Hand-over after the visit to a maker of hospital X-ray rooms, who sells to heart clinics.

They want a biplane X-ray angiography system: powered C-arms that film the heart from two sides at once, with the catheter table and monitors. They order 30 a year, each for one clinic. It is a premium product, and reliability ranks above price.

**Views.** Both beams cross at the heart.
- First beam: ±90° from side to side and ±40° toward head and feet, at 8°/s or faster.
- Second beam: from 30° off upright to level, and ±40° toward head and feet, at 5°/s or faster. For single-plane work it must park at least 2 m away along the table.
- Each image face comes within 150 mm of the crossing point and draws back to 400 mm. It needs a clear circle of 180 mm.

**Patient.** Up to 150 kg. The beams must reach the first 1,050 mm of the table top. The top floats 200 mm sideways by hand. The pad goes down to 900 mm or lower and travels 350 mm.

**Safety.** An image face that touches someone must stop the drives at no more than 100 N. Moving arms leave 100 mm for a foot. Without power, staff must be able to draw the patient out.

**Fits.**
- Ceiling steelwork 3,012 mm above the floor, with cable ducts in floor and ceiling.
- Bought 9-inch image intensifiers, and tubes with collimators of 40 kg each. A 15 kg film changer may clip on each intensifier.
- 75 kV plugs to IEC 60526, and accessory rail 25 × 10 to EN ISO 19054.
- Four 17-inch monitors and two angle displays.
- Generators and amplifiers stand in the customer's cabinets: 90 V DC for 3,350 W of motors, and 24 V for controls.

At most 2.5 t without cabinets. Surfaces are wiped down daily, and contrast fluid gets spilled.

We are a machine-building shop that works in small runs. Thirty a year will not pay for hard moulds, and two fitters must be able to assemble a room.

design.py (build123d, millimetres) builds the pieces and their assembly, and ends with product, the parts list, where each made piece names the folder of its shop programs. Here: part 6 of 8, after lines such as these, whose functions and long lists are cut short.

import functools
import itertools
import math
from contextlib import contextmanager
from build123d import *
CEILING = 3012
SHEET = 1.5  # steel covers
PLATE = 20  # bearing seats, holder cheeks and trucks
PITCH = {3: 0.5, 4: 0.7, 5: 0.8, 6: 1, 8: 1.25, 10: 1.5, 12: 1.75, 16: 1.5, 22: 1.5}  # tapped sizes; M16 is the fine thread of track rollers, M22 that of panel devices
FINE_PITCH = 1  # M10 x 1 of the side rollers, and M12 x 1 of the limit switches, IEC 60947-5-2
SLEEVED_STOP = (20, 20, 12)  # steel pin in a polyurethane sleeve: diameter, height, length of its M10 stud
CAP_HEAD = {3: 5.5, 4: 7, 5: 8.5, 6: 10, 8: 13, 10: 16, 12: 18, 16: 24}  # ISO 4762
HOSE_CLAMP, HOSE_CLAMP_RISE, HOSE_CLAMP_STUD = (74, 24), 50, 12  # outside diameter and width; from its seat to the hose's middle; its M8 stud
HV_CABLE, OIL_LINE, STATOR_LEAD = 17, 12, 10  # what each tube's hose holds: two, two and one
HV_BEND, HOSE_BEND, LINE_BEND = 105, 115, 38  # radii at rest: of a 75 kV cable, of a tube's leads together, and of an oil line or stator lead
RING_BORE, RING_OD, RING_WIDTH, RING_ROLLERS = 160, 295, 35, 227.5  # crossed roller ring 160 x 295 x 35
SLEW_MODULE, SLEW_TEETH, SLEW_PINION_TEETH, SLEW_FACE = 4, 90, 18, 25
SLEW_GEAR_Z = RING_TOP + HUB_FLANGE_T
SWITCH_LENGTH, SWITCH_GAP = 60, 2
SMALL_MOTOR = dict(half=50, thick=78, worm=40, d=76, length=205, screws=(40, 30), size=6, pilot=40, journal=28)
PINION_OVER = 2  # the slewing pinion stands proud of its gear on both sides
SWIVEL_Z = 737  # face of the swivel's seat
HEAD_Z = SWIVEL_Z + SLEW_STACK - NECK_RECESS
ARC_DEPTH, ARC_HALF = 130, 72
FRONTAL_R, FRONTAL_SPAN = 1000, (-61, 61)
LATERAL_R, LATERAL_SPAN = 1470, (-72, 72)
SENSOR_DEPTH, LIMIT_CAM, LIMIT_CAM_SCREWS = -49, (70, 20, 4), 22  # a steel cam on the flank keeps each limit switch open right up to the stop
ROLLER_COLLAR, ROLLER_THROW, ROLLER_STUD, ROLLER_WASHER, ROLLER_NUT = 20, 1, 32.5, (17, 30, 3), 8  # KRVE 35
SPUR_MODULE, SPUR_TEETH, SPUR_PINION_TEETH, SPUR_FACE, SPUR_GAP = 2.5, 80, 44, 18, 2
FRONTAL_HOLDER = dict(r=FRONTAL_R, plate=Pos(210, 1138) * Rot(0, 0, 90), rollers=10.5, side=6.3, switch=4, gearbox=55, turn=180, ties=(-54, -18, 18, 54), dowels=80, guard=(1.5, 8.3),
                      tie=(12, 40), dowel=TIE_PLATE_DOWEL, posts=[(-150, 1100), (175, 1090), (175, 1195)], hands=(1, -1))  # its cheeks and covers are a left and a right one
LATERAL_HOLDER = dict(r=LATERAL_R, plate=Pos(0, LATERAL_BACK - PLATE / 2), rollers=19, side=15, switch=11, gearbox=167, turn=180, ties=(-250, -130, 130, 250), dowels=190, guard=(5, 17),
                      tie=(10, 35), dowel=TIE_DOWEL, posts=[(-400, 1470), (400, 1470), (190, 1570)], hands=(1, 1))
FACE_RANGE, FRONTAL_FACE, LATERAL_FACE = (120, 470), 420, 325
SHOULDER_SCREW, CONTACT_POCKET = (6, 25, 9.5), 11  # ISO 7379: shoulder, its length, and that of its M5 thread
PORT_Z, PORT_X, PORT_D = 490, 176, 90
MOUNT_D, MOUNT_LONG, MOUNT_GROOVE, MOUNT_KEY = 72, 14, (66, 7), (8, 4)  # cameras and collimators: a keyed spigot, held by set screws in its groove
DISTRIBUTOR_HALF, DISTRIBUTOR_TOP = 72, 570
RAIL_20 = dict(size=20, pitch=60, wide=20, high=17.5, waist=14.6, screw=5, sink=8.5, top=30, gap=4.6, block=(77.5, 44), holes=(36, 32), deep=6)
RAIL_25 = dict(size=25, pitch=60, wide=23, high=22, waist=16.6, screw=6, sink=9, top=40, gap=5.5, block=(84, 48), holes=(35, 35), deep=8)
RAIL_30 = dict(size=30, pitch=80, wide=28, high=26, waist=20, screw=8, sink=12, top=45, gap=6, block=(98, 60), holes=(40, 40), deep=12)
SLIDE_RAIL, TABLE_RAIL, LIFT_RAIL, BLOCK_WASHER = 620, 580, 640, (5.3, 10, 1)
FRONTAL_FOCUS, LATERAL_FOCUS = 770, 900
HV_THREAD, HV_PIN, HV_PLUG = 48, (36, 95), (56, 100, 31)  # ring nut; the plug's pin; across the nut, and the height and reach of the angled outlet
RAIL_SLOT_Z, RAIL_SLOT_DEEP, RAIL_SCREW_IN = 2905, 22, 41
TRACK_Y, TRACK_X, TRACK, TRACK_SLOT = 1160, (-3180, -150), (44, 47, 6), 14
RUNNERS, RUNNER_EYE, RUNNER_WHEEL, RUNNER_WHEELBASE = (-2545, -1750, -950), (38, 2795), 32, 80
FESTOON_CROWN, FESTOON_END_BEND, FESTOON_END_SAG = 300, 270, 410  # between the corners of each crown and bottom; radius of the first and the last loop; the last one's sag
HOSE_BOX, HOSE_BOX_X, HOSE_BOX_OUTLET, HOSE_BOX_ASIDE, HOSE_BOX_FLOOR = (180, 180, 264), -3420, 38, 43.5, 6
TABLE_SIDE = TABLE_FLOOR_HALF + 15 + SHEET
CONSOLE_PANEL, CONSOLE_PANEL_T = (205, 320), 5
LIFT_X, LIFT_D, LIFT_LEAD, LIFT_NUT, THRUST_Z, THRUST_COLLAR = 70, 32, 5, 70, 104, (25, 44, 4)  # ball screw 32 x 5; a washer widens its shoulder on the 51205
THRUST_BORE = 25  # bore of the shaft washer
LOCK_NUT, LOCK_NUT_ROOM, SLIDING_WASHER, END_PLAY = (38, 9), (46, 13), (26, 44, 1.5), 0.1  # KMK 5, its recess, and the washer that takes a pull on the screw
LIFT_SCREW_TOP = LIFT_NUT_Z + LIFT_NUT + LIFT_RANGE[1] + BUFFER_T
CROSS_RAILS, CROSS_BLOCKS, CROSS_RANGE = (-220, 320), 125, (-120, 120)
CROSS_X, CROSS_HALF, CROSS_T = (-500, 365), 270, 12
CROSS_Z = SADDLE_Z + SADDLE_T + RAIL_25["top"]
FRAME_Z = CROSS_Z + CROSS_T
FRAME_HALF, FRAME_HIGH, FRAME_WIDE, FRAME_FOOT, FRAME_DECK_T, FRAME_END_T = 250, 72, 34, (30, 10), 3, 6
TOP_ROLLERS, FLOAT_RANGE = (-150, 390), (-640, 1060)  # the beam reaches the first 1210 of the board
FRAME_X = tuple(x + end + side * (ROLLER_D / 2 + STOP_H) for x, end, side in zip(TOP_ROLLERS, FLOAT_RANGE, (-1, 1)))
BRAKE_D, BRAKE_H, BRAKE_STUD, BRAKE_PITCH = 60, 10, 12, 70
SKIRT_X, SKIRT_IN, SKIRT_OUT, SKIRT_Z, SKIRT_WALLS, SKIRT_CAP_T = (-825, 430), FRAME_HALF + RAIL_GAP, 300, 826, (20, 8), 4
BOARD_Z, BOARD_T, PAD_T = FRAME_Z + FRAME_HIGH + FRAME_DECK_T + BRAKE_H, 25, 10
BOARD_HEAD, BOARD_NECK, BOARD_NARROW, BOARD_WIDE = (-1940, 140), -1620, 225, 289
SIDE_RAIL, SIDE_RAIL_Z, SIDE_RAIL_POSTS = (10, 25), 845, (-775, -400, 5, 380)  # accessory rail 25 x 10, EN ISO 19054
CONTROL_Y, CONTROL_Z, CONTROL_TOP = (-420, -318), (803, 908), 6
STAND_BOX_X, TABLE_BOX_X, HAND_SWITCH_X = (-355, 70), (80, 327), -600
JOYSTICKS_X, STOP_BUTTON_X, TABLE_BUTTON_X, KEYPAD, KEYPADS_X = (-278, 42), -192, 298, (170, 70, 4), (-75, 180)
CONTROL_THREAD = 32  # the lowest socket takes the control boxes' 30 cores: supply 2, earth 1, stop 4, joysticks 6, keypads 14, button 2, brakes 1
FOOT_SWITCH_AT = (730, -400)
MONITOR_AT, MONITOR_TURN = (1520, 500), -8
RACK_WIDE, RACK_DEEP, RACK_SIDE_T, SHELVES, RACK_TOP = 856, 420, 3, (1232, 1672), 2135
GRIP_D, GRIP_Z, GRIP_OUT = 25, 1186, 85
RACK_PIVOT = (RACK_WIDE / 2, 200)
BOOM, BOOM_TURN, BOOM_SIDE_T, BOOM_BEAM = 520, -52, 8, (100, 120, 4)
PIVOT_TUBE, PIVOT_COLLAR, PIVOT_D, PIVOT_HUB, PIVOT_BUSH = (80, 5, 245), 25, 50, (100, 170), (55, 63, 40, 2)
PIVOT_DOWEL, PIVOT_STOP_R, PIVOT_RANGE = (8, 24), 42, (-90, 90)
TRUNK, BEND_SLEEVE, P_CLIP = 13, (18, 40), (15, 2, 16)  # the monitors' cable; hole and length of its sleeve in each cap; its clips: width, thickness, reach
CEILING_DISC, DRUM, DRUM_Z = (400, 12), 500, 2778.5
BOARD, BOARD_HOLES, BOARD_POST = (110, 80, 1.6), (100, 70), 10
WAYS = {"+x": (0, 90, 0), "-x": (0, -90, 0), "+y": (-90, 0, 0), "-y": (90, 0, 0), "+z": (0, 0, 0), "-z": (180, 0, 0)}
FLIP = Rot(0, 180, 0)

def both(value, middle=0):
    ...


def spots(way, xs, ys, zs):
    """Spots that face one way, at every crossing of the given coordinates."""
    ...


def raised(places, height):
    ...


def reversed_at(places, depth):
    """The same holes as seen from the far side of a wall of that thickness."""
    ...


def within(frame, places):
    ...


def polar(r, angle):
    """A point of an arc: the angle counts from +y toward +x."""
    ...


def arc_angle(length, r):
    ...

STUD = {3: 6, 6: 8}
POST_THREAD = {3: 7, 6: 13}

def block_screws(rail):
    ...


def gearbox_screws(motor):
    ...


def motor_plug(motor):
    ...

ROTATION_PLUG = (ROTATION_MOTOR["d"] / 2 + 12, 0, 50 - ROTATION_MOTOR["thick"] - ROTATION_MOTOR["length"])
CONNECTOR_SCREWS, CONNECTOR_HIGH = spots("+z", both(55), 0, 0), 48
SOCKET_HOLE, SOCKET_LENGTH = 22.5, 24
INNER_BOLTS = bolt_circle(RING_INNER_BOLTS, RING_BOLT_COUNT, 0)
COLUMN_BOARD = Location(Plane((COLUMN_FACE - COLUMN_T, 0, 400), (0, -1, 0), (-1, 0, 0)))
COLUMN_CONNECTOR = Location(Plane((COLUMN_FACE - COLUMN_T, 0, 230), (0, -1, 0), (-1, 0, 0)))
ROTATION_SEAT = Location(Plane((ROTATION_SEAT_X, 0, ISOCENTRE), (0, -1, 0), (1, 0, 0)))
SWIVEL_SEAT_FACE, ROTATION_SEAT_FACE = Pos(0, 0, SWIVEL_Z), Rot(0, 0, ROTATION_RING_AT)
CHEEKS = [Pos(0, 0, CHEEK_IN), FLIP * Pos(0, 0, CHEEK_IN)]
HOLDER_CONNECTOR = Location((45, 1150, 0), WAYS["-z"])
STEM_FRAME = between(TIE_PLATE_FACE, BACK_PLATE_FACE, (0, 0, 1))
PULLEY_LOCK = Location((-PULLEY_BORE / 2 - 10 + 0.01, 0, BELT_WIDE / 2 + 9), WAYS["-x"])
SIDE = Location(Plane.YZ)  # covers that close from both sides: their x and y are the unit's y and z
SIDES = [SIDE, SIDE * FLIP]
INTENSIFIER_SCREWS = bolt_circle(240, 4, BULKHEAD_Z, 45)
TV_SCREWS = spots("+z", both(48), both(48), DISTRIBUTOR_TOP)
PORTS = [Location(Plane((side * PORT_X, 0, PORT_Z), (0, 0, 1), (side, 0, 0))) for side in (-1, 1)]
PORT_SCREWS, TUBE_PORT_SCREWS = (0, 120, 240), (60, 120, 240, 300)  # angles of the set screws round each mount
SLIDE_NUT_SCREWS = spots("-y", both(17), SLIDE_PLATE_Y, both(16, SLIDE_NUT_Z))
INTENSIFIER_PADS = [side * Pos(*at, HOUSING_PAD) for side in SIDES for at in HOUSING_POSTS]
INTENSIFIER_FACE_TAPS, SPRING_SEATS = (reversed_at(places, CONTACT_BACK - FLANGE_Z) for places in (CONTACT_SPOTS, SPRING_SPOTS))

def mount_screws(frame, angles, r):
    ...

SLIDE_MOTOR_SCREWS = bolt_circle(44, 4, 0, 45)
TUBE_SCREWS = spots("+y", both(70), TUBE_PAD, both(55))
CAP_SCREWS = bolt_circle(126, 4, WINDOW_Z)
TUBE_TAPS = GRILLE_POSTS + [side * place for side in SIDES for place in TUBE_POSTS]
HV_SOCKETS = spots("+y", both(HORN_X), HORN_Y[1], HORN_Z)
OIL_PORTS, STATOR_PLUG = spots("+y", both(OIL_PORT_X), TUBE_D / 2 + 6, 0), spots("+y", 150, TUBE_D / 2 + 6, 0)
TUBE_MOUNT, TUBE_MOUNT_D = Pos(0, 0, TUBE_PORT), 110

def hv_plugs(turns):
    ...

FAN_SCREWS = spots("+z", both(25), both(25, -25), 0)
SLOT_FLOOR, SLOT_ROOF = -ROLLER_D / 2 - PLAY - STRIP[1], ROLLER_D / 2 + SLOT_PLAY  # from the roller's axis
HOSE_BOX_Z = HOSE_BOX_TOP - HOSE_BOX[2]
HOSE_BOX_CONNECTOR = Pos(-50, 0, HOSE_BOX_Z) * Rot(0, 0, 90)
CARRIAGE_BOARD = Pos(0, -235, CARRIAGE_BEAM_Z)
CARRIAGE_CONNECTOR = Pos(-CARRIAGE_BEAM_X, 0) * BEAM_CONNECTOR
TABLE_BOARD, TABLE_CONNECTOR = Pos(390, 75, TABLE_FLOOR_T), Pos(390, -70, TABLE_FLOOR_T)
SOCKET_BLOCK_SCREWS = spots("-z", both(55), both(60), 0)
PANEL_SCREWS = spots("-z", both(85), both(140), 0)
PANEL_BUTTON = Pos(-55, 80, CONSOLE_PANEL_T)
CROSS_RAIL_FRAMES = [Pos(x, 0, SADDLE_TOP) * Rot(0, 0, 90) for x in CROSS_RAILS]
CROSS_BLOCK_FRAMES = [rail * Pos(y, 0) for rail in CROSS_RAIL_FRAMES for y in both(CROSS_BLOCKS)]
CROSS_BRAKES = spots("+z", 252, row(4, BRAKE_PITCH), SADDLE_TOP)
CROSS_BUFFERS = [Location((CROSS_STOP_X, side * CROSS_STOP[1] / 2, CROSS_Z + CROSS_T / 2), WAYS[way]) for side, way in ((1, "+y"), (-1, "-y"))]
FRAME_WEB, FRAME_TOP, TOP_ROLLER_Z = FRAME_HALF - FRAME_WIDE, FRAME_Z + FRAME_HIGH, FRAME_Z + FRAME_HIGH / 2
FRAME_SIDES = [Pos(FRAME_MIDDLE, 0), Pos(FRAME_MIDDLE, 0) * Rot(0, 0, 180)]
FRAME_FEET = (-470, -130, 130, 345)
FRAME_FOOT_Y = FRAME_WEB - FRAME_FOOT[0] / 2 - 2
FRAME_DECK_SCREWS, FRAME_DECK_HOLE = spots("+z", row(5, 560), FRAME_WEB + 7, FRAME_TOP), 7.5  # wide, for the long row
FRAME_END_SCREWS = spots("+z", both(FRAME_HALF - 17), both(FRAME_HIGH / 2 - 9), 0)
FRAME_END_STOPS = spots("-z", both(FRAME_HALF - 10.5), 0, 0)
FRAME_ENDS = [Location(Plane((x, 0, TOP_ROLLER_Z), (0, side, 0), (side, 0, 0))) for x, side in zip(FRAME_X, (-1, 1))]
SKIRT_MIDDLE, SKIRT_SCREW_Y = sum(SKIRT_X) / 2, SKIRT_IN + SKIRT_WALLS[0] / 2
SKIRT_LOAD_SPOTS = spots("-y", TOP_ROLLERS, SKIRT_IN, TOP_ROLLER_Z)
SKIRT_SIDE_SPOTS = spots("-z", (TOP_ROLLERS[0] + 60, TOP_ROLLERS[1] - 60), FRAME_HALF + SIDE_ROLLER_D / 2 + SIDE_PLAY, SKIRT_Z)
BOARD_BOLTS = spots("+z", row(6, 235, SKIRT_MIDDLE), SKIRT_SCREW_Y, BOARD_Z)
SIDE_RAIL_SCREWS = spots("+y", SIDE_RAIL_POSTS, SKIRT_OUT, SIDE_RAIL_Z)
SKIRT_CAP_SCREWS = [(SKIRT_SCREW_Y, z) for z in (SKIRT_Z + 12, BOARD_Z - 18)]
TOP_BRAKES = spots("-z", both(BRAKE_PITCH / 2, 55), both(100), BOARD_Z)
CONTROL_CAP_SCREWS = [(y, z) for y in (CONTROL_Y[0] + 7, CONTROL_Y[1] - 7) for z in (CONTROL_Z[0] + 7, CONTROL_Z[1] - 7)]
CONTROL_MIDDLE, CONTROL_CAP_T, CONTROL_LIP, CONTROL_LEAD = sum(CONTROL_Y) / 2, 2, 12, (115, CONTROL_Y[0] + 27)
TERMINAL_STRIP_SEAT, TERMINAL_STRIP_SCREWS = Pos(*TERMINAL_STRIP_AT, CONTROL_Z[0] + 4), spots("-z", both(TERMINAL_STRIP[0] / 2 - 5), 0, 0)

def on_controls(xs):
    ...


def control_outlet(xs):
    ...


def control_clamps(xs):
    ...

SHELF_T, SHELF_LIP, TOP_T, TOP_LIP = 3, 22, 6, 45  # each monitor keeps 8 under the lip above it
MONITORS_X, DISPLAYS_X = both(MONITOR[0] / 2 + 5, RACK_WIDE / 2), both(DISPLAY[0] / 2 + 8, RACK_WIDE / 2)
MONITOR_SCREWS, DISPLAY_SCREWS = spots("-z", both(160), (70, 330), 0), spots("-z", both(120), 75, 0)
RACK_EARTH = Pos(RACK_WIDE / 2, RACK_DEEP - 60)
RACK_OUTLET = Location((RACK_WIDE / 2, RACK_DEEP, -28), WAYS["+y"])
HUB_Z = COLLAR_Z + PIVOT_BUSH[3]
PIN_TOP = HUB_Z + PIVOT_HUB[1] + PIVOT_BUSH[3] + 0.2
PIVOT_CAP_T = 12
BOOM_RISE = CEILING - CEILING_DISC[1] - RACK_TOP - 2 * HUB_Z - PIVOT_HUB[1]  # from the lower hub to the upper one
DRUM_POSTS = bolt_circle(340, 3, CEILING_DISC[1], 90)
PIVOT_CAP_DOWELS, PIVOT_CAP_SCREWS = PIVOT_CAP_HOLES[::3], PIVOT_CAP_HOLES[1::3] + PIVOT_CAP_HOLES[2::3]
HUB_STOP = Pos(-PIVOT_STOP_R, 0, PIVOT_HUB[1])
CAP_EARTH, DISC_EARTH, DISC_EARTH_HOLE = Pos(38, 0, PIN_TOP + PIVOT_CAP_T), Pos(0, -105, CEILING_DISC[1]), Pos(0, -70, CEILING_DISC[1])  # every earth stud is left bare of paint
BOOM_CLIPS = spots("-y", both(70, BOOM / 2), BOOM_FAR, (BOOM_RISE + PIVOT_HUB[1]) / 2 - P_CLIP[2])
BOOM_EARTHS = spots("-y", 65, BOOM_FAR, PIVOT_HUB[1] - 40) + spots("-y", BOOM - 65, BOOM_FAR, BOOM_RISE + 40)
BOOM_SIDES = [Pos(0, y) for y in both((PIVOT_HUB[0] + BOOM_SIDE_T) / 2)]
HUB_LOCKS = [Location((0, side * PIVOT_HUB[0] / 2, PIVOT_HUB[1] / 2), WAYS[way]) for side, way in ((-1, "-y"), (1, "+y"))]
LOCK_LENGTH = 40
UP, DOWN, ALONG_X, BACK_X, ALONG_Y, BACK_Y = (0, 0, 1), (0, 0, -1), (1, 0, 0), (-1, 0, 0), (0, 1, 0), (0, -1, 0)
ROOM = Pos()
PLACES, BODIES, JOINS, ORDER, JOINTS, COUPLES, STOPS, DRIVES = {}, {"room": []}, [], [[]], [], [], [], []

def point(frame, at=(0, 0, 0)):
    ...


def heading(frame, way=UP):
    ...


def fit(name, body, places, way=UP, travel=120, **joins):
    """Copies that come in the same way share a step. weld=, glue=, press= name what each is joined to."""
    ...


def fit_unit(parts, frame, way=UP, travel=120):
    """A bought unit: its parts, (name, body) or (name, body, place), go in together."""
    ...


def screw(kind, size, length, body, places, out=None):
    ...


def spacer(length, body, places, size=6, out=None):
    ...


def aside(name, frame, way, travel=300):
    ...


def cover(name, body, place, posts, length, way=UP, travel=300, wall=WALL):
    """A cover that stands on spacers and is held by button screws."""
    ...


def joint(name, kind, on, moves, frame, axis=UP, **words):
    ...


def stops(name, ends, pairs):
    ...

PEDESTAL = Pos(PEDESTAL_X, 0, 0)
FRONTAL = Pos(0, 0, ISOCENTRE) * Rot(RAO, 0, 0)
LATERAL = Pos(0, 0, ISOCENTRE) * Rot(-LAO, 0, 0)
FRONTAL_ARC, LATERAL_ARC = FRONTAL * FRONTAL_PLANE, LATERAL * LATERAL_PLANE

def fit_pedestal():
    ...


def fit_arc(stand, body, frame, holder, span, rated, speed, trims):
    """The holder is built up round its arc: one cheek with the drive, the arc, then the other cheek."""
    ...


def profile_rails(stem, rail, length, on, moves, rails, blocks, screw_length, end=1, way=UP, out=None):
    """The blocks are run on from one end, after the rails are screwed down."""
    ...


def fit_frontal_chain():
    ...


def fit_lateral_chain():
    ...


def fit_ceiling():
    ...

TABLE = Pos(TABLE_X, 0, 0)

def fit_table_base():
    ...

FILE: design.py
def control_box_unit(piece, xs, devices, keypad):
    body = "table top"
    with aside(piece.lower(), ROOM, ALONG_X, SKIRT_X[1] - xs[0] + 30):
        box = fit(piece, body, TABLE)
        fit("Cord grommet", body, within(TABLE, control_outlet(xs)), UP, 20, press=box)
        for device, x in devices:
            fit(device, body, within(TABLE, on_controls(x)), UP, 60)
        if xs == STAND_BOX_X:
            for place, side in zip(reversed_at(on_controls(JOYSTICKS_X), CONTROL_TOP), (-1, 1)):
                fit("Panel nut", body, TABLE * place, [(0, 0, 30), (side * 120, 0, 0)])
            fit("Terminal strip", body, TABLE * TERMINAL_STRIP_SEAT, [(0, 0, 15), (300, 0, 0)])
            screw("Button", 4, 10, body, within(TABLE * TERMINAL_STRIP_SEAT, raised(TERMINAL_STRIP_SCREWS, 4)))
        fit("Keypad", body, within(TABLE, on_controls(keypad)), UP, 40, glue=box)
        for x, side in zip(xs, (-1, 1)):
            fit("Control box cap", body, TABLE * Pos(x + side * CONTROL_CAP_T / 2, 0) * SIDE, (0, 0, side), 40)
            screw("Button", 4, 10, body, within(TABLE, [Location((x + side * CONTROL_CAP_T, y, z), WAYS["+x" if side > 0 else "-x"]) for y, z in CONTROL_CAP_SCREWS]))
    screw("Set", 6, 12, body, within(TABLE, raised(control_clamps(xs), -2)))


def fit_table_top():
    lift, body = "table lift", "table frame"
    profile_rails("Table", RAIL_25, TABLE_RAIL, lift, body, within(TABLE, CROSS_RAIL_FRAMES), both(CROSS_BLOCKS), 25)
    spacer(30, lift, within(TABLE, CROSS_BRAKES))
    buffers = fit("Rubber buffer", lift, within(TABLE, CROSS_BUFFERS), UP, 40)
    fit("Float brake", lift, within(TABLE, raised(CROSS_BRAKES, 30)), UP, 40)
    plate = fit("Cross plate", body, TABLE)
    screw("Cap", 6, 18, body, [TABLE * frame * place for frame in CROSS_BLOCK_FRAMES for place in raised(block_screws(RAIL_25), CROSS_T)])
    joint("cross float", "slide", lift, body, TABLE * Pos(0, 0, CROSS_Z), ALONG_Y, range=list(CROSS_RANGE))
    stops("cross float", CROSS_RANGE, [(plate[0], buffer) for buffer in buffers])
    for k, side in enumerate(within(TABLE, FRAME_SIDES)):
        with aside(f"frame rail {k + 1}", ROOM, UP, 120):
            rail = fit("Frame rail", body, side)
            for z, lift_off in ((SLOT_FLOOR, 5), (SLOT_ROOF, -5)):
                fit("Frame strip", body, side * Pos(0, FRAME_HALF - RAIL_SLOT_DEEP / 2, TOP_ROLLER_Z + z), [(0, 0, lift_off), (0, 40, 0)], glue=rail)
    screw("Cap", 8, 20, body, within(TABLE, spots("+z", FRAME_FEET, both(FRAME_FOOT_Y), FRAME_Z + FRAME_FOOT[1])))
    fit("Frame deck", body, TABLE * FRAME_SIDES[0])
    screw("Button", 6, 12, body, [TABLE * side * place for side in FRAME_SIDES for place in raised(FRAME_DECK_SCREWS, FRAME_DECK_T)])
    buffers, rollers = [], []

    def frame_end(end):
        with aside(f"frame end {len(buffers) + 1}", end, UP, 80):
            fit("Frame end", body, end)
            buffers.append(fit("Rubber buffer", body, within(end, FRAME_END_STOPS), UP, 40))
        screw("Cap", 6, 16, body, within(end, raised(FRAME_END_SCREWS, FRAME_END_T)))

    frame_end(TABLE * FRAME_ENDS[0])
    top = "table top"
    with aside("table top", ROOM, ALONG_X, FRAME_X[1] - BOARD_HEAD[0] + 60):
        board = fit("Table board", top, TABLE)
        fit("Float brake", top, within(TABLE, TOP_BRAKES), UP, 40)
        for piece, hand in (("Skirt far", 1), ("Skirt near", -1)):
            def here(places, way):
                return within(TABLE, [Location((p.position.X, hand * p.position.Y, p.position.Z), WAYS[way]) for p in places])

            outward, inward = ("+y", "-y")[::hand]
            fit(piece, top, TABLE, DOWN)
            screw("Countersunk", 8, 40, top, raised(here(BOARD_BOLTS, "+z"), BOARD_T))
            rollers += fit("Load roller", top, here(SKIRT_LOAD_SPOTS, inward), UP, 50)
            fit("Side roller", top, here(SKIRT_SIDE_SPOTS, "-z"), UP, 50)
            fit("Rail standoff", top, here(SIDE_RAIL_SCREWS, outward), UP, 30)
            fit("Side rail", top, TABLE * (ROOM if hand > 0 else Pos(0, 0, 2 * SIDE_RAIL_Z) * Rot(180, 0, 0)), ALONG_Y, 60)
            screw("Countersunk", 6, 25, top, raised(here(SIDE_RAIL_SCREWS, outward), -CONTROL_Y[1] - SKIRT_OUT))
            fit("Skirt cap", top, TABLE * Pos(SKIRT_X[0] - SKIRT_CAP_T / 2, 0) * SIDES[hand < 0], (0, 0, -hand), 40)
            screw("Button", 6, 16, top, here([Pos(SKIRT_X[0] - SKIRT_CAP_T, y, z) for y, z in SKIRT_CAP_SCREWS], "-x"))
        fit("End bar", top, TABLE * Pos(SKIRT_X[1], 0) * SIDE, UP, 40)
        screw("Button", 6, 16, top, within(TABLE, spots("+x", SKIRT_X[1] + SKIRT_CAP_T, both(SKIRT_SCREW_Y), [z for _, z in SKIRT_CAP_SCREWS])))
        fit("Table pad", top, TABLE, UP, 40, glue=board)
    frame_end(TABLE * FRAME_ENDS[1])
    fit("Hand switch", top, TABLE * Pos(HAND_SWITCH_X, 0), ALONG_X, SKIRT_X[1] - HAND_SWITCH_X + 80, clamp=["Side rail-2"])
    control_box_unit("Stand control box", STAND_BOX_X, [("Joystick", JOYSTICKS_X), ("Stop button", STOP_BUTTON_X)], KEYPADS_X[0])
    control_box_unit("Table control box", TABLE_BOX_X, [("Lamp button", TABLE_BUTTON_X)], KEYPADS_X[1])
    fit("Foot switch", "room", Pos(*FOOT_SWITCH_AT))
    joint("long float", "slide", body, top, TABLE * Pos(0, 0, TOP_ROLLER_Z), ALONG_X, range=list(FLOAT_RANGE))
    stops("long float", FLOAT_RANGE, [(rollers[2], buffers[0][1]), (rollers[3], buffers[1][0])])


RACK = Pos(*MONITOR_AT) * Rot(0, 0, MONITOR_TURN)
RACK_POST = RACK * Pos(*RACK_PIVOT, RACK_TOP)
BOOM_FRAME = Pos(RACK_POST.position) * Rot(0, 0, BOOM_TURN + 180) * Pos(0, 0, HUB_Z)
LOWER_PIVOT = BOOM_FRAME * Pos(0, 0, -HUB_Z)
UPPER_PIVOT = BOOM_FRAME * Pos(BOOM, 0, BOOM_RISE + PIVOT_HUB[1] + HUB_Z) * FLIP


def pivot_post(body, frame, foot):
    tube = fit("Pivot tube", body, frame, weld=foot)
    return fit("Pivot pin", body, frame, weld=tube)


def close_pivot(name, post_body, frame, pin, on, moves, locks):
    fit("Pivot dowel", post_body, within(frame, PIVOT_CAP_DOWELS), UP, 30, press=pin)
    cap = fit("Pivot cap", post_body, frame, UP, 40)
    screw("Cap", 8, 30, post_body, within(frame, raised(PIVOT_CAP_SCREWS, PIVOT_CAP_T)))
    screw("Cap", 6, 8, post_body, [frame * CAP_EARTH])
    fit("Bend sleeve", post_body, frame * Pos(0, 0, PIN_TOP + PIVOT_CAP_T), UP, 40, press=cap)
    hub = frame * Pos(0, 0, HUB_Z)
    stop = fit("Sleeved stop", "monitor boom", hub * HUB_STOP, UP, 40)
    lock = fit(locks, "monitor boom", within(hub, raised(HUB_LOCKS, LOCK_LENGTH + PIVOT_D / 2 - 0.03 - PIVOT_HUB[0] / 2)), UP, 60)
    joint(name, "hinge", on, moves, hub, range=list(PIVOT_RANGE), holds_by=lock[:1] + pin)
    stops(name, PIVOT_RANGE, [stop + cap] * 2)


def fit_monitors():
    room, boom, body = "room", "monitor boom", "monitor bank"
    disc = UPPER_PIVOT * Pos(0, 0, -CEILING_DISC[1])
    upper = pivot_post(room, UPPER_PIVOT, fit("Ceiling disc", room, disc))
    screw("Cap", 6, 8, room, [disc * DISC_EARTH])
    half = round(CEILING - CEILING_DISC[1] - DRUM_Z - SHEET) // 2
    spacer(half, room, within(disc, DRUM_POSTS))
    cover("Drum", room, Pos(0, 0, DRUM_Z - CEILING) * disc * Rot(0, 180, 0), within(disc, raised(DRUM_POSTS, half)), half, DOWN, 500, wall=SHEET)
    with aside("monitor boom", ROOM, DOWN):
        slope = math.degrees(math.atan2(BOOM_RISE, BOOM - 140))
        beam = fit("Boom beam", boom, BOOM_FRAME * Pos(BOOM / 2, 0, (BOOM_RISE + PIVOT_HUB[1]) / 2) * Rot(0, -slope, 0))
        sides = fit("Boom side far", boom, BOOM_FRAME * BOOM_SIDES[0], BACK_Y, weld=beam) + fit("Boom side", boom, BOOM_FRAME * BOOM_SIDES[1], ALONG_Y, weld=beam)
        hubs = [frame * Pos(0, 0, HUB_Z) for frame in (LOWER_PIVOT, UPPER_PIVOT)]
        welded = [fit("Pivot hub", boom, hub, BACK_X, weld=sides) for hub in hubs]
        for hub, piece in zip(hubs, welded):
            fit("Pivot bush", boom, [hub * Pos(0, 0, PIVOT_HUB[1]), hub * FLIP], UP, 60, press=piece)
        fit("Cable clip", boom, within(BOOM_FRAME, BOOM_CLIPS), UP, 30)
        screw("Cap", 6, 8, boom, within(BOOM_FRAME, raised(BOOM_CLIPS, P_CLIP[1]) + BOOM_EARTHS))
    close_pivot("boom swivel", room, UPPER_PIVOT, upper, room, boom, "Friction screw")
    with aside("monitor frame", ROOM, DOWN, 400):
        top = fit("Rack top", body, RACK * Pos(0, 0, RACK_TOP))
        lower = pivot_post(body, LOWER_PIVOT, top)
        sides = fit("Rack side", body, RACK, BACK_X, weld=top)
        shelves = fit("Shelf", body, [RACK * Pos(0, 0, z) for z in SHELVES], ALONG_X, weld=sides)
        sides += fit("Rack side", body, RACK * Pos(RACK_WIDE - RACK_SIDE_T, 0), ALONG_X, weld=top + shelves)
        screw("Cap", 6, 8, body, [RACK * Pos(0, 0, RACK_TOP) * RACK_EARTH])
        fit("Rack grip", body, RACK * Pos(0, 0, GRIP_Z), DOWN, weld=sides)
        fit("Lead grommet", body, reversed_at([RACK_POST], TOP_T), UP, 20, press=top)
        fit("Cord grommet", body, RACK * Pos(0, 0, RACK_TOP) * RACK_OUTLET, UP, 20, press=top)
    close_pivot("monitor swivel", body, LOWER_PIVOT, lower, boom, body, "Locking knob")
    for piece, xs, z, places, t in (("Display", DISPLAYS_X, RACK_TOP, DISPLAY_SCREWS, TOP_T), *(("Monitor", MONITORS_X, z, MONITOR_SCREWS, SHELF_T) for z in SHELVES[::-1])):
        for x in xs:
            frame = RACK * Pos(x, 0, z)
            fit_unit([(piece, body), (f"{piece} screen", body)], frame, BACK_Y, 500)
            screw("Cap", 6, 16, body, within(frame, raised(places, t)), [heading(RACK, (0, 0, -60)), heading(RACK, (0, -500, 0))] if z > SHELVES[0] else None)


fit_pedestal()
fit_arc("Frontal", "offset arm", FRONTAL_ARC, FRONTAL_HOLDER, FRONTAL_SPAN, 1600, 10, [("Frontal trim upper", ROOM, -1), ("Frontal trim lower", ROOM, 1)])  # 400 W at 3000 rpm, 40 to 1 in the worm at 75 percent
fit_frontal_chain()
fit_ceiling()
fit_arc("Lateral", "lateral holder", LATERAL_ARC, LATERAL_HOLDER, LATERAL_SPAN, 2400, 6, [("Lateral trim", ROOM, 1), ("Lateral trim", FLIP, 1)])
fit_lateral_chain()
fit_table_base()
fit_table_top()
fit_monitors()


def made(material, finish, **words):
    return {"material": material, "finish": finish, **words}


def bought(name, grams, finish="steel", material="steel", **words):
    return {"bought": name, "grams": grams, "finish": finish, "material": material, **words}


def threads(places, size, deep, male=False, pitch=None):
    return [{"male": male, "d": size, "pitch": pitch or PITCH[size], "from": point(place), "to": point(place, (0, 0, -deep))} for place in places]


def stud(size, length, pitch=None):
    return threads([ROOM], size, length, True, pitch)


STEEL, SHEET_STEEL, GEAR_STEEL, ALLOY = "mild steel S235", "steel DC01", "steel C45", "aluminium 6061-T6"
IVORY, GREY, DARK, BLACK = "#d9d6c8 paint", "#8d9094 paint", "#4a4844 paint", "#17171a plastic"
ZINC, ANODISED, MOTOR_GREY = "zinc steel", "aluminium", "#5d6670 paint"


def gearmotor(name, motor, grams):
    return bought(name, grams, MOTOR_GREY, threads=threads(gearbox_screws(motor), motor["size"], 2.5 * motor["size"]))


SWIVEL_MOTOR_NAME = "helical worm gearmotor, size 63, 220 N m at its output, DC servo 500 W 90 V, 300:1, with spring brake and absolute encoder"
ROTATION_MOTOR_NAME = "planetary gearmotor, size 142, 650 N m at its output, 18 kN radial, DC servo 750 W 90 V, 320:1, with two spring brakes and absolute encoder"
ARC_MOTOR_NAME = "worm gearmotor, 38 N m at its output, DC servo 400 W 90 V, 40:1, with spring brake and absolute encoder"
TRAVEL_MOTOR_NAME = "worm gearmotor, 46 N m at its output, DC servo 200 W 90 V, 120:1, with spring brake and absolute encoder"
LIFT_MOTOR_NAME = "hollow-shaft worm gearmotor, 13 N m at its output, DC servo 400 W 90 V, 12:1, with spring brake, absolute encoder and limit cams"
SLIDE_MOTOR_NAME = "planetary gearmotor, 2.3 N m at its output, DC servo 100 W 90 V, 8:1, with hand-released spring brake, absolute encoder and limit cams"
RING_NAME, THRUST_NAME = "crossed roller bearing 160 x 295 x 35, bolted", "thrust ball bearing 51205, 25 x 47 x 15"
ARC_RACK_NAME = "belt rack set AT5 x 75: open belt with high-flex steel cords, pulley, and two ball-bearing idlers 50 x 80 on eccentric axles"
TRAVEL_RACK_NAME = "steel rack set, module 2, 16 wide, with slotted flange and 40-tooth pinion"
GUARD_SWITCH_NAME = "sprung plunger switch, 24 V, break contact that opens after 3 mm of its 17"
SMALL_SHAFT_THREAD = threads([Pos(0, 0, PLATE + SPUR_GAP + SPUR_FACE - 0.5)], 6, 15)
BIG_SHAFT_THREAD = threads([Pos(0, 0, PLATE + SLEW_GEAR_Z + SLEW_FACE + PINION_OVER - 0.5)], 8, 20)
M22 = stud(22, SOCKET_LENGTH)


def mount_threads(frames, angles, d):
    return threads([place for frame in frames for place in mount_screws(frame, angles, d / 2)], 6, (d - MOUNT_D) / 2)


PIECES = {
    "Pedestal floor plate": made(STEEL, GREY),
    "Column channel": made(STEEL, GREY),
    "Swivel seat": made(STEEL, GREY),
    "Head base": made(STEEL, GREY),
    "Rotation seat": made(STEEL, GREY),
    "Head gusset": made(STEEL, GREY),
    "Plinth": made("ABS", IVORY),
    "Head cap near": made("ABS", IVORY),
    "Head cap far": made("ABS", IVORY),
    "Pedestal band": made("ABS", DARK),
    "Pedestal cover": made(SHEET_STEEL, IVORY),
    "Head hood": made(SHEET_STEEL, IVORY),
    "Arm cap": made(SHEET_STEEL, IVORY),
    "Ring hub": made(STEEL, ZINC),
    "Hanger spacer": made(STEEL, ZINC),
    "Ring neck": made(STEEL, IVORY),
    "Slewing gear": made(GEAR_STEEL, "blackened steel"),
    "Slewing pinion": made(GEAR_STEEL, "blackened steel"),
    "Rotation gear": made(GEAR_STEEL, "blackened steel"),
    "Rotation pinion": made(GEAR_STEEL, "blackened steel"),
    "Large end washer": made(STEEL, ZINC),
    "Small end washer": made(STEEL, ZINC),
    "Offset arm": made("aluminium A356", IVORY),
    "Holder back plate": made(STEEL, IVORY),
    "Holder stem": made(STEEL, IVORY),
    "Holder tie plate": made(STEEL, IVORY),
    "Holder hanger": made(STEEL, GREY),
    "Frontal cheek": made(STEEL, GREY),
    "Frontal cheek near": made(STEEL, GREY),
    "Lateral cheek": made(STEEL, GREY),
    "Pulley shaft": made(GEAR_STEEL, "blackened steel"),
    "Pulley gear": made(GEAR_STEEL, "blackened steel"),
    "Pulley pinion": made(GEAR_STEEL, "blackened steel"),
    "Frontal arc": made(ALLOY, IVORY),
    "Lateral arc": made(ALLOY, IVORY),
    "Frontal race": made(GEAR_STEEL, "steel"),
    "Lateral race": made(GEAR_STEEL, "steel"),
    "Belt clamp": made(STEEL, IVORY),
    "Limit cam": made(STEEL, ZINC),
    "Frontal guard": made(ALLOY, ANODISED),
    "Lateral guard": made(ALLOY, ANODISED),
    "Roller hood": made("acetal (POM)", BLACK),
    "Arc end plate": made(STEEL, IVORY),
    "Frontal holder cover": made("ABS", IVORY),
    "Frontal holder cover near": made("ABS", IVORY),
    "Lateral holder cover": made("ABS", IVORY),
    "Terminal box": made("ABS", IVORY),
    "Socket plate": made(SHEET_STEEL, IVORY),
    "Bed bracket": made(STEEL, IVORY),
    "Bracket plate": made(STEEL, IVORY),
    "Bracket saddle": made(STEEL, IVORY),
    "Bracket cap": made(STEEL, IVORY),
    "Bed hanger": made(STEEL, IVORY),
    "Hanger rib": made(STEEL, IVORY),
    "Tube arm": made(STEEL, IVORY),
    "Tube arm root": made(STEEL, IVORY),
    "Tube arm beam": made(STEEL, IVORY),
    "Tube arm cap": made(STEEL, IVORY),

    "Tube seat": made(STEEL, IVORY),
    "Extension root": made(STEEL, IVORY),
    "Extension spine": made(STEEL, IVORY),
    "Slide plate": made(STEEL, IVORY),
    "Carrier spine": made(STEEL, IVORY),
    "Bulkhead": made(STEEL, IVORY),
    "Slide bed": made(ALLOY, IVORY),
    "Bed head cap": made(ALLOY, IVORY),
    "Bed foot cap": made(ALLOY, IVORY),
    "Contact ring": made(ALLOY, IVORY),
    "Guard spring": made("spring steel", "steel"),
    "Screw block": made(ALLOY, ANODISED),
    "Intensifier cover right": made("ABS", IVORY),
    "Intensifier cover left": made("ABS", IVORY),
    "Frontal tube cover right": made("ABS", IVORY),
    "Frontal tube cover left": made("ABS", IVORY),
    "Lateral tube cover right": made("ABS", IVORY),
    "Lateral tube cover left": made("ABS", IVORY),
    "Extension cover right": made("ABS", IVORY),
    "Extension cover left": made("ABS", IVORY),
    "Collimator cap": made("ABS", IVORY),
    "Grille": made("aluminium 5052-H32", IVORY),
    "Slide buffer": made("rubber NBR", "black rubber"),
    "Port seal": made("rubber NBR", "black rubber"),
    "Lift buffer": made("rubber NBR", "black rubber"),
    "Ceiling tie": made(STEEL, IVORY),
    "Hose box": made(STEEL, IVORY),
    "Hose box floor": made(STEEL, IVORY),
    "Hose box flange": made(STEEL, IVORY),
    "Hose box lid": made(SHEET_STEEL, IVORY),
    "Ceiling rail": made(ALLOY, IVORY),
    "Hose track": made(ALLOY, IVORY),
    "Drive truck": made(STEEL, IVORY),
    "Idle truck": made(STEEL, IVORY),
    "Guide lug": made(STEEL, IVORY),
    "Carriage beam": made(STEEL, IVORY),
    "Carriage seat": made(STEEL, IVORY),
    "Carriage cover near": made("ABS", IVORY),
    "Carriage cover far": made("ABS", IVORY),
    "Saddle cover": made("ABS", IVORY),
    "Saddle lid": made("ABS", IVORY),
    "Table floor plate": made(STEEL, GREY),
    "Lift post": made(STEEL, GREY),
    "Thrust leg": made(STEEL, GREY),
    "Thrust plate": made(STEEL, GREY),
    "Bearing plate": made(STEEL, ZINC),
    "Stile": made(STEEL, GREY),
    "Lead guard": made(SHEET_STEEL, GREY),
    "Console lug": made(STEEL, GREY),
    "Lift column": made(STEEL, GREY),
    "Saddle": made(STEEL, GREY),
    "Saddle rib": made(STEEL, GREY),
    "Saddle stiffener": made(STEEL, GREY),
    "Saddle curb": made(STEEL, GREY),
    "Sleeve": made(SHEET_STEEL, IVORY),
    "Base cover far": made(SHEET_STEEL, IVORY),
    "Base cover near": made(SHEET_STEEL, IVORY),
    "Deck": made(SHEET_STEEL, IVORY),
    "Deck wiper": made("foam", "#cfc9b8 plastic"),
    "Console seal": made("foam", "#cfc9b8 plastic"),
    "Console hood": made(SHEET_STEEL, IVORY),
    "Console side": made(SHEET_STEEL, IVORY),
    "Frame deck": made(SHEET_STEEL, IVORY),
    "Drum": made(SHEET_STEEL, IVORY),
    "Height scale": made("aluminium 5052-H32", ANODISED),
    "Cross plate": made(STEEL, "#4f5130 paint"),
    "Frame rail": made(ALLOY, ANODISED),
    "Skirt far": made(ALLOY, ANODISED),
    "Skirt near": made(ALLOY, ANODISED),
    "Stand control box": made(ALLOY, ANODISED),
    "Table control box": made(ALLOY, ANODISED),
    "Frame end": made(ALLOY, ANODISED),
    "Skirt cap": made(ALLOY, ANODISED),
    "End bar": made(ALLOY, ANODISED),
    "Control box cap": made(ALLOY, ANODISED),
    "Table pad": made("foam", "#8f96ad plastic"),
    "Rail standoff": made("stainless steel 304", "stainless steel"),
    "Side rail": made("stainless steel 304", "stainless steel"),
    "Rack top": made(STEEL, IVORY),
    "Rack side": made(STEEL, IVORY),
    "Shelf": made(STEEL, IVORY),
    "Pivot tube": made(STEEL, IVORY),
    "Pivot pin": made(STEEL, IVORY),
    "Pivot hub": made(STEEL, IVORY),
    "Boom beam": made(STEEL, IVORY),
    "Boom side": made(STEEL, IVORY),
    "Boom side far": made(STEEL, IVORY),
    "Ceiling disc": made(STEEL, IVORY),
    "Pivot cap": made(STEEL, IVORY),
    "Rack grip": made(STEEL, "#2b2b30 paint"),
    "Stop dog": made(STEEL, ZINC),
    "Rail stop": made(STEEL, IVORY),
    "Rail cleat": made(STEEL, IVORY),
    "Rail jaw": made(STEEL, IVORY),
    "Rail cap": made("rubber NBR", "black rubber"),
    "Cross stop": made(STEEL, GREY),
    "Rail strip": made(GEAR_STEEL, "steel"),
    "Guide strip": made(GEAR_STEEL, "steel"),
    "Frame strip": made(GEAR_STEEL, "steel"),
    "Junction board": made("FR4", "green"),
    "Slewing ring outer": bought(RING_NAME, 6600),
    "Slewing ring inner": bought(RING_NAME, 5400, threads=threads(raised(INNER_BOLTS, RING_WIDTH), 10, RING_WIDTH)),
    "Swivel gearmotor": bought(SWIVEL_MOTOR_NAME, 11500, MOTOR_GREY),
    "Swivel gearmotor shaft": bought(SWIVEL_MOTOR_NAME, 2000, threads=BIG_SHAFT_THREAD),
    "Rotation gearmotor": bought(ROTATION_MOTOR_NAME, 20000, MOTOR_GREY),
    "Rotation gearmotor shaft": bought(ROTATION_MOTOR_NAME, 2000, threads=BIG_SHAFT_THREAD),
    "Arc gearmotor": gearmotor(ARC_MOTOR_NAME, SMALL_MOTOR, 6000),
    "Arc gearmotor shaft": bought(ARC_MOTOR_NAME, 500, threads=SMALL_SHAFT_THREAD),
    "Travel gearmotor": gearmotor(TRAVEL_MOTOR_NAME, SMALL_MOTOR, 5500),
    "Travel gearmotor shaft": bought(TRAVEL_MOTOR_NAME, 500, threads=SMALL_SHAFT_THREAD),
    "Lift gearmotor": gearmotor(LIFT_MOTOR_NAME, SMALL_MOTOR, 6000),
    "Lift gearmotor output": bought(LIFT_MOTOR_NAME, 250),
    "Slide gearmotor": bought(SLIDE_MOTOR_NAME, 1700, MOTOR_GREY, threads=threads(SLIDE_MOTOR_SCREWS, 4, 12)),
    "Slide gearmotor output": bought(SLIDE_MOTOR_NAME, 70),
    "Cover washer M6": bought("large washer ISO7093 M6, 18 x 1.6", 3, ZINC),
    "Cover washer M4": bought("large washer ISO7093 M4, 12 x 1", 1, ZINC),
    "Hose grommet": bought("split push-in rubber bush for an 80 mm hole", 19, "black rubber", "rubber"),
    "Hose clamp": bought("rubber-lined pipe clamp 62, two halves, on an M8 stud", 130, ZINC, threads=stud(8, HOSE_CLAMP_STUD)),
    "Hose runner": bought("festoon trolley for C-track, four ball-bearing wheels, two swivelling clamps with saddles for 62 mm hose", 700, "#c9a877 plastic"),
    "High-voltage plug": bought("75 kV cable plug, IEC 60526, angled 90 degrees, with ring nut", 650, threads=stud(HV_THREAD, 12, 1.5)),
    "Sleeved stop": bought("stop pin 20 x 20 with polyurethane sleeve, M10 stud", 30, "black plastic", threads=stud(10, SLEEVED_STOP[2])),
    "Tie plate dowel": bought("hardened dowel pin ISO 8734 20 m6 x 40", 98),
    "Holder dowel": bought("hardened dowel pin ISO 8734 12 m6 x 40", 35),
    "Pivot dowel": bought("hardened dowel pin ISO 8734 8 m6 x 24", 9),
    "Cord grommet": bought("push-in rubber bush for a 20 mm hole", 2, "black rubber", "rubber"),
    "Lead grommet": bought("push-in rubber bush for a 40 mm hole", 4, "black rubber", "rubber"),
    "Blind grommet": bought("push-in rubber plug for an 80 mm hole", 26, "black rubber", "rubber"),
    "Cable clip": bought("rubber-lined P-clip DIN 3016, 13 x 15, M6", 12, ZINC),
    "Frontal trim upper": bought("self-adhesive rubber strip 20 x 3", 17, "black rubber", "rubber"),
    "Frontal trim lower": bought("self-adhesive rubber strip 20 x 3", 17, "black rubber", "rubber"),
    "Lateral trim": bought("self-adhesive rubber strip 20 x 3", 17, "black rubber", "rubber"),
    "Bend sleeve": bought("rubber bend-relief sleeve for a 13 mm cable and an 18 mm hole", 8, "black rubber", "rubber"),
    "Limit switch": bought("inductive limit switch M12 x 1, 24 V, 4 mm on steel, with make and break outputs", 30, threads=stud(12, SWITCH_LENGTH - 8, FINE_PITCH)),
    "Load roller": bought("full-complement short-stud track roller KRV 35, M16 x 1.5 x 18, 23 kN static", 170, threads=stud(16, 18)),
    "Eccentric roller": bought("full-complement eccentric track roller KRVE 35, 23 kN static", 190, threads=threads([Pos(ROLLER_THROW, 0, -16)], 16, ROLLER_STUD - 16, True, 1.5)),
    "Roller washer": {"bought": "ISO7089 M16"},
    "Roller nut": {"bought": "ISO4035 M16x1.5"},
    "Belt idler": bought(ARC_RACK_NAME, 1400, threads=threads(CHEEKS, 10, 20)),
    "Frontal belt bight": bought(ARC_RACK_NAME, 50, BLACK, "TPU"),
    "Lateral belt bight": bought(ARC_RACK_NAME, 50, BLACK, "TPU"),
    "Contact pad": bought("pressure-sensitive safety edge 15 x 32 with sealing lip, 24 V", 220, "#d9d6c8 plastic", "plastic"),
    "Shoulder screw": bought("shoulder screw ISO 7379 6 x 25, M5", 9, threads=stud(5, SHOULDER_SCREW[2])),
    "Guard switch": bought(GUARD_SWITCH_NAME, 5, BLACK, "plastic"),
    "Guard switch plunger": bought(GUARD_SWITCH_NAME, 1, BLACK, "plastic"),
    "Pad end cap": bought("end cap for a safety edge 15 x 32", 3, BLACK, "plastic"),
    "Safety strip": bought("pressure-sensitive safety strip 340 x 36, 24 V", 40, "#d9d6c8 plastic", "plastic"),
    "Side roller": bought("full-complement short-stud track roller KRV 26, M10 x 1 x 18, 11 kN static", 60, threads=stud(10, 18, FINE_PITCH)),
    "Pulley bearing outer": {"bought": "BEARING 6204"},
    "Pulley bearing inner": {"bought": "BEARING 6204"},
    "Screw bearing outer": {"bought": "BEARING 6002"},
    "Screw bearing inner": {"bought": "BEARING 6002"},
    "Thrust bearing seat": bought(THRUST_NAME, 40.7, material="bearing steel 100Cr6"),
    "Thrust bearing washer": bought(THRUST_NAME, 41.8, material="bearing steel 100Cr6"),
    "Thrust bearing balls": bought(THRUST_NAME, 27.5, material="bearing steel 100Cr6 balls in a pressed steel cage"),
    "Thrust collar": {"bought": "ISO7089 M24"},
    "Sliding washer": bought("PTFE-lined thrust washer 26 x 44 x 1.5, ISO 6525", 11, "bronze", "bronze"),
    "Lock nut": bought("self-locking shaft nut KMK 5, M25 x 1.5", 40, threads=threads([Pos(0, 0, LOCK_NUT[1])], THRUST_BORE, LOCK_NUT[1], pitch=1.5)),
    "Block washer": {"bought": "ISO7089 M5"},
    "Pulley key": bought("parallel key DIN 6885 A 8 x 7 x 40", 17),
    "Gear key": bought("parallel key DIN 6885 B 6 x 6 x 18", 5),
    "Arc pulley": bought(ARC_RACK_NAME, 950, ANODISED, "aluminium", threads=threads(raised([PULLEY_LOCK], 1), 8, 11)),
    "Frontal belt": bought(ARC_RACK_NAME, 750, BLACK, "TPU"),
    "Lateral belt": bought(ARC_RACK_NAME, 930, BLACK, "TPU"),
    "Travel pinion": bought(TRAVEL_RACK_NAME, 670),
    "Travel rack": bought(TRAVEL_RACK_NAME, 8000),
    "Slide rail": bought("profile rail guide, size 20", 1400),
    "Slide block": bought("profile rail guide, size 20", 300, threads=threads(block_screws(RAIL_20), 5, RAIL_20["deep"])),
    "Table rail": bought("profile rail guide, size 25", 1860),
    "Table block": bought("profile rail guide, size 25", 510, threads=threads(block_screws(RAIL_25), 6, RAIL_25["deep"])),
    "Lift rail": bought("profile rail guide, size 30", 2860),
    "Lift block": bought("profile rail guide, size 30", 880, threads=threads(block_screws(RAIL_30), 8, RAIL_30["deep"])),
    "Table board": bought("radiolucent carbon-fibre and foam table top, 25 thick, with threaded inserts", 10000, BLACK, "carbon fibre", threads=threads(TOP_BRAKES, 6, BRAKE_STUD + 2)),
    "Lead screw": bought("lead screw Tr20 x 4 with housed bronze nut", 950),
    "Lead nut": bought("lead screw Tr20 x 4 with housed bronze nut", 750, threads=threads(SLIDE_NUT_SCREWS, 6, 14)),
    "Ball screw": bought("ball screw 32 x 5 with housed nut and safety nut", 3100, threads=threads([Pos(0, 0, LIFT_SCREW_TOP)], 8, 20) + threads([Pos(0, 0, THRUST_Z + PLATE - 1)], THRUST_BORE, PLATE - 1.5, True, 1.5)),
    "Ball nut": bought("ball screw 32 x 5 with housed nut and safety nut", 3000),
    "Rubber buffer": bought("rubber buffer 20 x 20, M6 stud", 12, "black rubber", "rubber", threads=stud(6, STUD[6])),
    "Float brake": bought("electromagnetic brake, holds with 24 V 6 W, 300 N pull", 210, threads=stud(6, BRAKE_STUD)),
    "Pivot bush": bought("flanged composite bush 50 x 55 x 40, flange 63", 130, "bronze", "bronze"),
    "Friction screw": bought("nylon-tipped set screw M10 x 40", 20, threads=stud(10, LOCK_LENGTH - 1)),
    "Locking knob": bought("lobed knob 62 with nylon-tipped stud M10 x 40", 70, BLACK, "plastic", threads=stud(10, LOCK_LENGTH - 1)),
    "Image intensifier": bought("9 inch X-ray image intensifier in its shielded housing, 24 V", 24000, GREY,
                                threads=threads(INTENSIFIER_FACE_TAPS, 5, 14) + threads(SPRING_SEATS, 4, 10) + threads(INTENSIFIER_SCREWS, 8, 20) + threads(INTENSIFIER_PADS, 6, 12)),
    "Scatter grid": bought("anti-scatter grid 220 mm, 10:1", 600, "#4b3322 plastic", "aluminium"),
    "Light distributor": bought("three-port light distributor with tandem lens", 5500, "black paint", "aluminium", threads=threads(TV_SCREWS, 6, 14) + mount_threads(PORTS, PORT_SCREWS, PORT_D)),
    "Television camera": bought("pickup-tube television camera, 24 V", 1800, "black paint", "aluminium"),
    "Cine camera": bought("35 mm cine camera with magazine, 24 V", 9000, "#d4d5dc paint", "aluminium"),
    "Spot camera": bought("100 mm spot-film camera, 24 V", 7000, "#eceae4 paint", "aluminium"),
    "Dose sensor": bought("photomultiplier dose sensor, 24 V", 1200, DARK, "aluminium"),
    "X-ray tube housing": bought("rotating-anode X-ray tube in its oil-filled housing, 150 kV 72 kW", 28000, GREY,
                                 threads=threads(TUBE_SCREWS, 10, 22) + threads(TUBE_TAPS, 6, 12) + threads(HV_SOCKETS, HV_THREAD, 16, pitch=1.5) + mount_threads([TUBE_MOUNT], TUBE_PORT_SCREWS, TUBE_MOUNT_D)),
    "Collimator": bought("motorised X-ray collimator, 24 V", 12000, "black paint", threads=threads(CAP_SCREWS, 4, 10)),
    "Fan": bought("fan 60 x 25, 24 V 3 W", 70, "#77762f plastic", "plastic", threads=threads(FAN_SCREWS, 4, 10)),
    "Base connector": bought("heavy-duty connector, size 16B, 107 poles of 10 A and earth", 450, GREY, "aluminium"),
    "Panel socket": bought("circular panel socket M22, 7 poles, with side outlet", 60, "#26262a paint", "aluminium", threads=M22),
    "Panel nut": bought("panel nut M22 x 1.5", 9, threads=threads([Pos(0, 0, 5)], 22, 5)),
    "Control socket": bought("circular panel socket M32, 37 poles of 3 A, with side outlet", 110, "#26262a paint", "aluminium", threads=stud(CONTROL_THREAD, SOCKET_LENGTH, 1.5)),
    "Control socket nut": bought("panel nut M32 x 1.5", 13, threads=threads([Pos(0, 0, 5)], CONTROL_THREAD, 5, pitch=1.5)),
    "Socket block": bought("block of four multi-pin sockets", 600, "#6c6c70 paint", "aluminium", threads=threads(SOCKET_BLOCK_SCREWS, 4, 8)),
    "Console panel": bought("membrane control panel, 24 V", 700, "#34343a plastic", "aluminium", threads=threads(PANEL_SCREWS, 4, CONSOLE_PANEL_T - 0.5) + threads([PANEL_BUTTON], 22, CONSOLE_PANEL_T)),
    "Pilot lamp": bought("LED pilot lamp M22, 24 V, smoked lens", 20, "#3a2a20 plastic", "plastic", threads=M22),
    "Lamp button": bought("lit push button M22, 24 V", 50, "white plastic", "plastic", threads=M22),
    "Stop button": bought("emergency stop button M22, 40 mm head, 2 NC", 70, "#b3221c plastic", "plastic", threads=M22),
    "Joystick": bought("two-axis joystick M22 with enabling button and locating peg, 24 V", 120, "#9a8c80 plastic", "plastic", threads=M22),
    "Keypad": bought("keypad with ten keys, 24 V", 90, "#77726e plastic", "plastic"),
    "Terminal strip": bought("terminal strip, 40 ways at 3.5 mm, 6 A", 70, GREY, "plastic", threads=threads(TERMINAL_STRIP_SCREWS, 4, 8)),
    "Hand switch": bought("exposure hand switch with rail clip, 24 V", 250, "#4c4c54 plastic", "plastic"),
    "Foot switch": bought("double foot switch, 24 V", 1800, "#232326 paint"),
    "Monitor": bought("17 inch monochrome CRT monitor, 100 V 90 W", 15000, IVORY, threads=threads(MONITOR_SCREWS, 6, 14)),
    "Monitor screen": bought("17 inch monochrome CRT monitor, 100 V 90 W", 7000, "#3f4654 plastic", "glass"),
    "Display": bought("angle and dose display, 24 V 15 W", 4000, IVORY, threads=threads(DISPLAY_SCREWS, 6, 14)),
    "Display screen": bought("angle and dose display, 24 V 15 W", 600, "#2e2b2e plastic", "glass"),
}
RACE_SCREW = "Countersunk screw M10x35"  # as bright as the races that it holds
for name in PLACES:
    kind, size = name.rsplit(" ", 1) if " " in name else (name, "")
    standard = {"Cap screw": "ISO4762", "Button screw": "ISO7380", "Countersunk screw": "ISO10642", "Set screw": "ISO4026"}
    if kind in standard:
        PIECES[name] = {"bought": f"{standard[kind]} {size}", **({"finish": ZINC} if name == RACE_SCREW else {})}
    elif kind == "Spacer":
        d, length = (int(v) for v in size[1:].split("x"))
        PIECES[name] = bought(f"male-female hexagon standoff M{d} x {length} + {STUD[d]}, {CAP_HEAD[d]} across flats", round(0.0068 * CAP_HEAD[d] ** 2 * length), ZINC,
                              threads=stud(d, STUD[d]) + threads([Pos(0, 0, length)], d, POST_THREAD[d]))
    elif "bought" not in PIECES[name]:
        PIECES[name]["folder"] = name.lower().replace(" ", "_")


def stations(runs):
    """A run is a body, a frame and points in it. A point's neighbours give its direction, unless three more numbers do."""
    places = [(body, Vector(point(frame, p[:3])), p[3:] and [Vector(heading(frame, p[3:]))]) for body, frame, *points in runs for p in points]
    for k, (body, here, aimed) in enumerate(places):
        ways = aimed or [(b[1] - a[1]).normalized() for a, b in zip(places[max(k - 1, 0):k + 1], places[max(k - 1, 0) + 1:k + 2])]
        yield body, here, sum(ways, Vector()).normalized()


def bent(radius, *runs):
    """Straights from corner to corner, (x, y, z) or (x, y, z, a radius of its own), and an arc in each corner."""
    corners = [(body, Vector(point(frame, p[:3])), (*p, radius)[3]) for body, frame, *points in runs for p in points]
    legs, laid = [(b[1] - a[1]).normalized() for a, b in zip(corners, corners[1:])], []
    for (body, corner, r), before, after in zip(corners, legs[:1] + legs, legs + legs[-1:]):
        steps, turn = math.ceil(before.get_angle(after) / 18 - 0.01), math.radians(before.get_angle(after))
        inward = (after - before * math.cos(turn)).normalized() if steps else Vector()
        for angle in (turn * k / max(steps, 1) for k in range(steps + 1)):
            here = corner + (before * (math.sin(angle) - math.tan(turn / 2)) + inward * (1 - math.cos(angle))) * r
            if laid and (here - laid[-1][1]).length < 1.5:
                laid.pop()
            laid.append((body, here, before * math.cos(angle) + inward * math.sin(angle)))
    return [(body, ROOM, (*here, *way)) for body, here, way in laid]


def cable(d, finish, *runs):
    return {"d": d, "finish": finish, "through": [[body, [round(v, 3) for v in here], [round(v, 4) for v in way]] for body, here, way in stations(runs)]}


def tube_leads(body, housing, way, across, plug_turns, tails):
    """Two 75 kV cables, two oil lines and the stator's lead lie side by side along one way, and part under the tube's cover.
    across: the line of the two cables where they part; tails: how far each lead runs on, its corners as the housing sees them, and how far it runs in line with its plug."""
    frames, across, last = [], Vector(heading(housing, across)), None
    for carrier, here, ahead in reversed(list(stations(way))):
        mitre, last = ahead + (ahead if last is None else last), ahead
        across = (across - mitre * across.dot(ahead) / mitre.dot(ahead)).normalized()
        frames.insert(0, (carrier, Location(Plane(here, across, ahead))))
    leads = [(HV_CABLE, (-9, 0)), (HV_CABLE, (9, 0)), (OIL_LINE, (-6.5, -14.5)), (OIL_LINE, (6.5, -14.5)), (STATOR_LEAD, (0, 11))]
    ends = [plug * Location((HV_PLUG[2], 0, HV_PLUG[1]), WAYS["+x"]) for plug in hv_plugs(plug_turns)] + OIL_PORTS + STATOR_PLUG
    return [cable(d, PALE, *((carrier, frame, (*at, 0, *UP)) for carrier, frame in frames[:-1]),
                  *bent(HV_BEND if d == HV_CABLE else LINE_BEND, (*frames[-1], (*at, 0), *([(*at, on)] if on else [])), (body, housing, *corners), (body, housing * end, (0, 0, in_line), (0, 0, 0))))
            for (d, at), (on, *corners, in_line), end in zip(leads, tails, ends)]


def backward(run):
    return (*run[:2], *run[:1:-1])


def from_connector(body, frame, x=0, y=0, out=35):
    return (body, frame, (x, y, CONNECTOR_HIGH), (x, y, CONNECTOR_HIGH + out))


def from_board(body, frame, at):
    return (body, frame, (*at, BOARD_POST + BOARD[2] + 1), (*at, BOARD_POST + 45))


def into_motor(body, frame, motor):
    x, y, z = motor_plug(motor)
    return (body, frame, (x + 47, y, z + 3), (x + 17, y, z + 3))


def into_rotation_motor(body, frame):
    x, y, z = ROTATION_PLUG
    return (body, frame, (x + 50, y, z - 15), (x + 25, y, z - 2), (x, y, z))


def into_switch(body, number, side=-1):
    """Its plug is angled."""
    tail = 4 - SWITCH_LENGTH
    return (body, PLACES["Limit switch"][number - 1], *((side * x, 0, tail - z) for x, z in ((35, 100), (30, 30), (18, 2), (4.5, 0))))


def over_cheek(body, frame, holder, side, *points):
    """Over the outside of a holder's cheek to the switch on that side."""
    angle, r, z = side * holder["switch"], holder["r"] + SENSOR_DEPTH, ARC_HALF + LIMIT_CAM[2] + SWITCH_GAP + SWITCH_LENGTH - 4
    return (body, frame, *((side * x, y, high) for x, y, high in points), *round_arc(r, [angle + side * arc_angle(off, r) for off in (35, 4.5)], z))


def into_device(body, frame):
    """The back of an M22 panel device."""
    return (body, frame, (0, 0, -SOCKET_LENGTH - 25), (0, 0, -SOCKET_LENGTH))


def round_arc(r, angles, z=0):
    return [(*polar(r, angle), z) for angle in angles]


def from_hose_box(side):
    x, y = HOSE_BOX_X + HOSE_BOX_OUTLET, TRACK_Y + side * HOSE_BOX_ASIDE
    return [from_connector("room", Pos(HOSE_BOX_X, TRACK_Y) * HOSE_BOX_CONNECTOR, side * 30, 14, 60), ("room", ROOM, (x - 90, y, HOSE_BOX_Z + 175), (x - 45, y, HOSE_BOX_Z + 215), (x, y, HOSE_BOX_Z + 150))]


def festoon(side, sag, inlet):
    """Its corners, from the hose box's floor over the runners' saddles, and up into the carriage from below."""
    y, z = TRACK_Y + side * RUNNER_EYE[0], RUNNER_EYE[1]
    start, hole = HOSE_BOX_X + HOSE_BOX_OUTLET, TRACK_Y + side * HOSE_BOX_ASIDE
    half, wide, last = FESTOON_CROWN / 2, FESTOON_END_BEND, z - FESTOON_END_SAG
    runs = [("room", ROOM, (start, hole, HOSE_BOX_Z + 10), (start, hole, HOSE_BOX_Z - 50), (start + 110, y, z - sag, wide), (RUNNERS[0] - 330, y, z - sag, wide))]
    for k, (x, following) in enumerate(zip(RUNNERS, (*RUNNERS[1:], None))):
        bottom = both(half, (x + following) / 2) if following else []
        runs.append((f"hose runner {k + 1}", ROOM, *((crown, y, z) for crown in both(half, x)), *((low, y, z - sag) for low in bottom)))
    return [*runs, ("carriage", ROOM, (x + 300, y + (inlet[1] - y) / 4, last, wide), (*inlet, last, wide))]


def coil(top, bottom, turns):
    return [(top[0] + (bottom[0] - top[0]) * k / (4 * turns) + 12 * math.cos(k * math.pi / 2), top[1] + 12 * math.sin(k * math.pi / 2), top[2] + (bottom[2] - top[2]) * k / (4 * turns)) for k in range(4 * turns)]


PALE, LEAD, EARTH = "#cfc9b8 rubber", "black rubber", "#8fb030 rubber"
FRONTAL_FACE_FRAME, LATERAL_FACE_FRAME = FRONTAL * Pos(0, 0, FRONTAL_FACE), LATERAL * Pos(0, 0, LATERAL_FACE)
FRONTAL_TUBE, LATERAL_TUBE = FRONTAL * Pos(0, 0, -FRONTAL_FOCUS), LATERAL * Pos(0, 0, -LATERAL_FOCUS)
HEAD_SEAT = PEDESTAL * ROTATION_SEAT * ROTATION_SEAT_FACE
FRONTAL_INSIDE, LATERAL_INSIDE = FRONTAL_R - ARC_DEPTH, LATERAL_R - ARC_DEPTH
PEDESTAL_LOOM = ("room", PEDESTAL * COLUMN_BOARD), ("room", PEDESTAL * COLUMN_CONNECTOR)  # a board and the connector that feeds it
CARRIAGE_LOOM = ("carriage", CARRIAGE_BOARD), ("carriage", CARRIAGE_CONNECTOR)
TABLE_LOOM = ("room", TABLE * TABLE_BOARD), ("room", TABLE * TABLE_CONNECTOR)
HOLDER_PLUG = ("offset arm", FRONTAL_ARC * CHEEKS[1] * HOLDER_CONNECTOR)
SOCKET_Y = -TABLE_SIDE - 10
CAMERA_PLUG = (0, 50, DISTRIBUTOR_TOP + 105)

# Ways that several leads share
SWIVEL_WAY = [("room", PEDESTAL, (15, -38, 560), (15, -38, SWIVEL_Z)), ("pedestal head", PEDESTAL, (15, -38, HEAD_Z + 60))]
STEM_WAY = [("offset arm", FRONTAL_ARC * STEM_FRAME, (0, 0, 730), (0, 0, 400), (-10, 0, 60)), ("offset arm", FRONTAL_ARC, (170, 1146, -12), (30, 1150, -6)), backward(from_connector(*HOLDER_PLUG, out=22))]
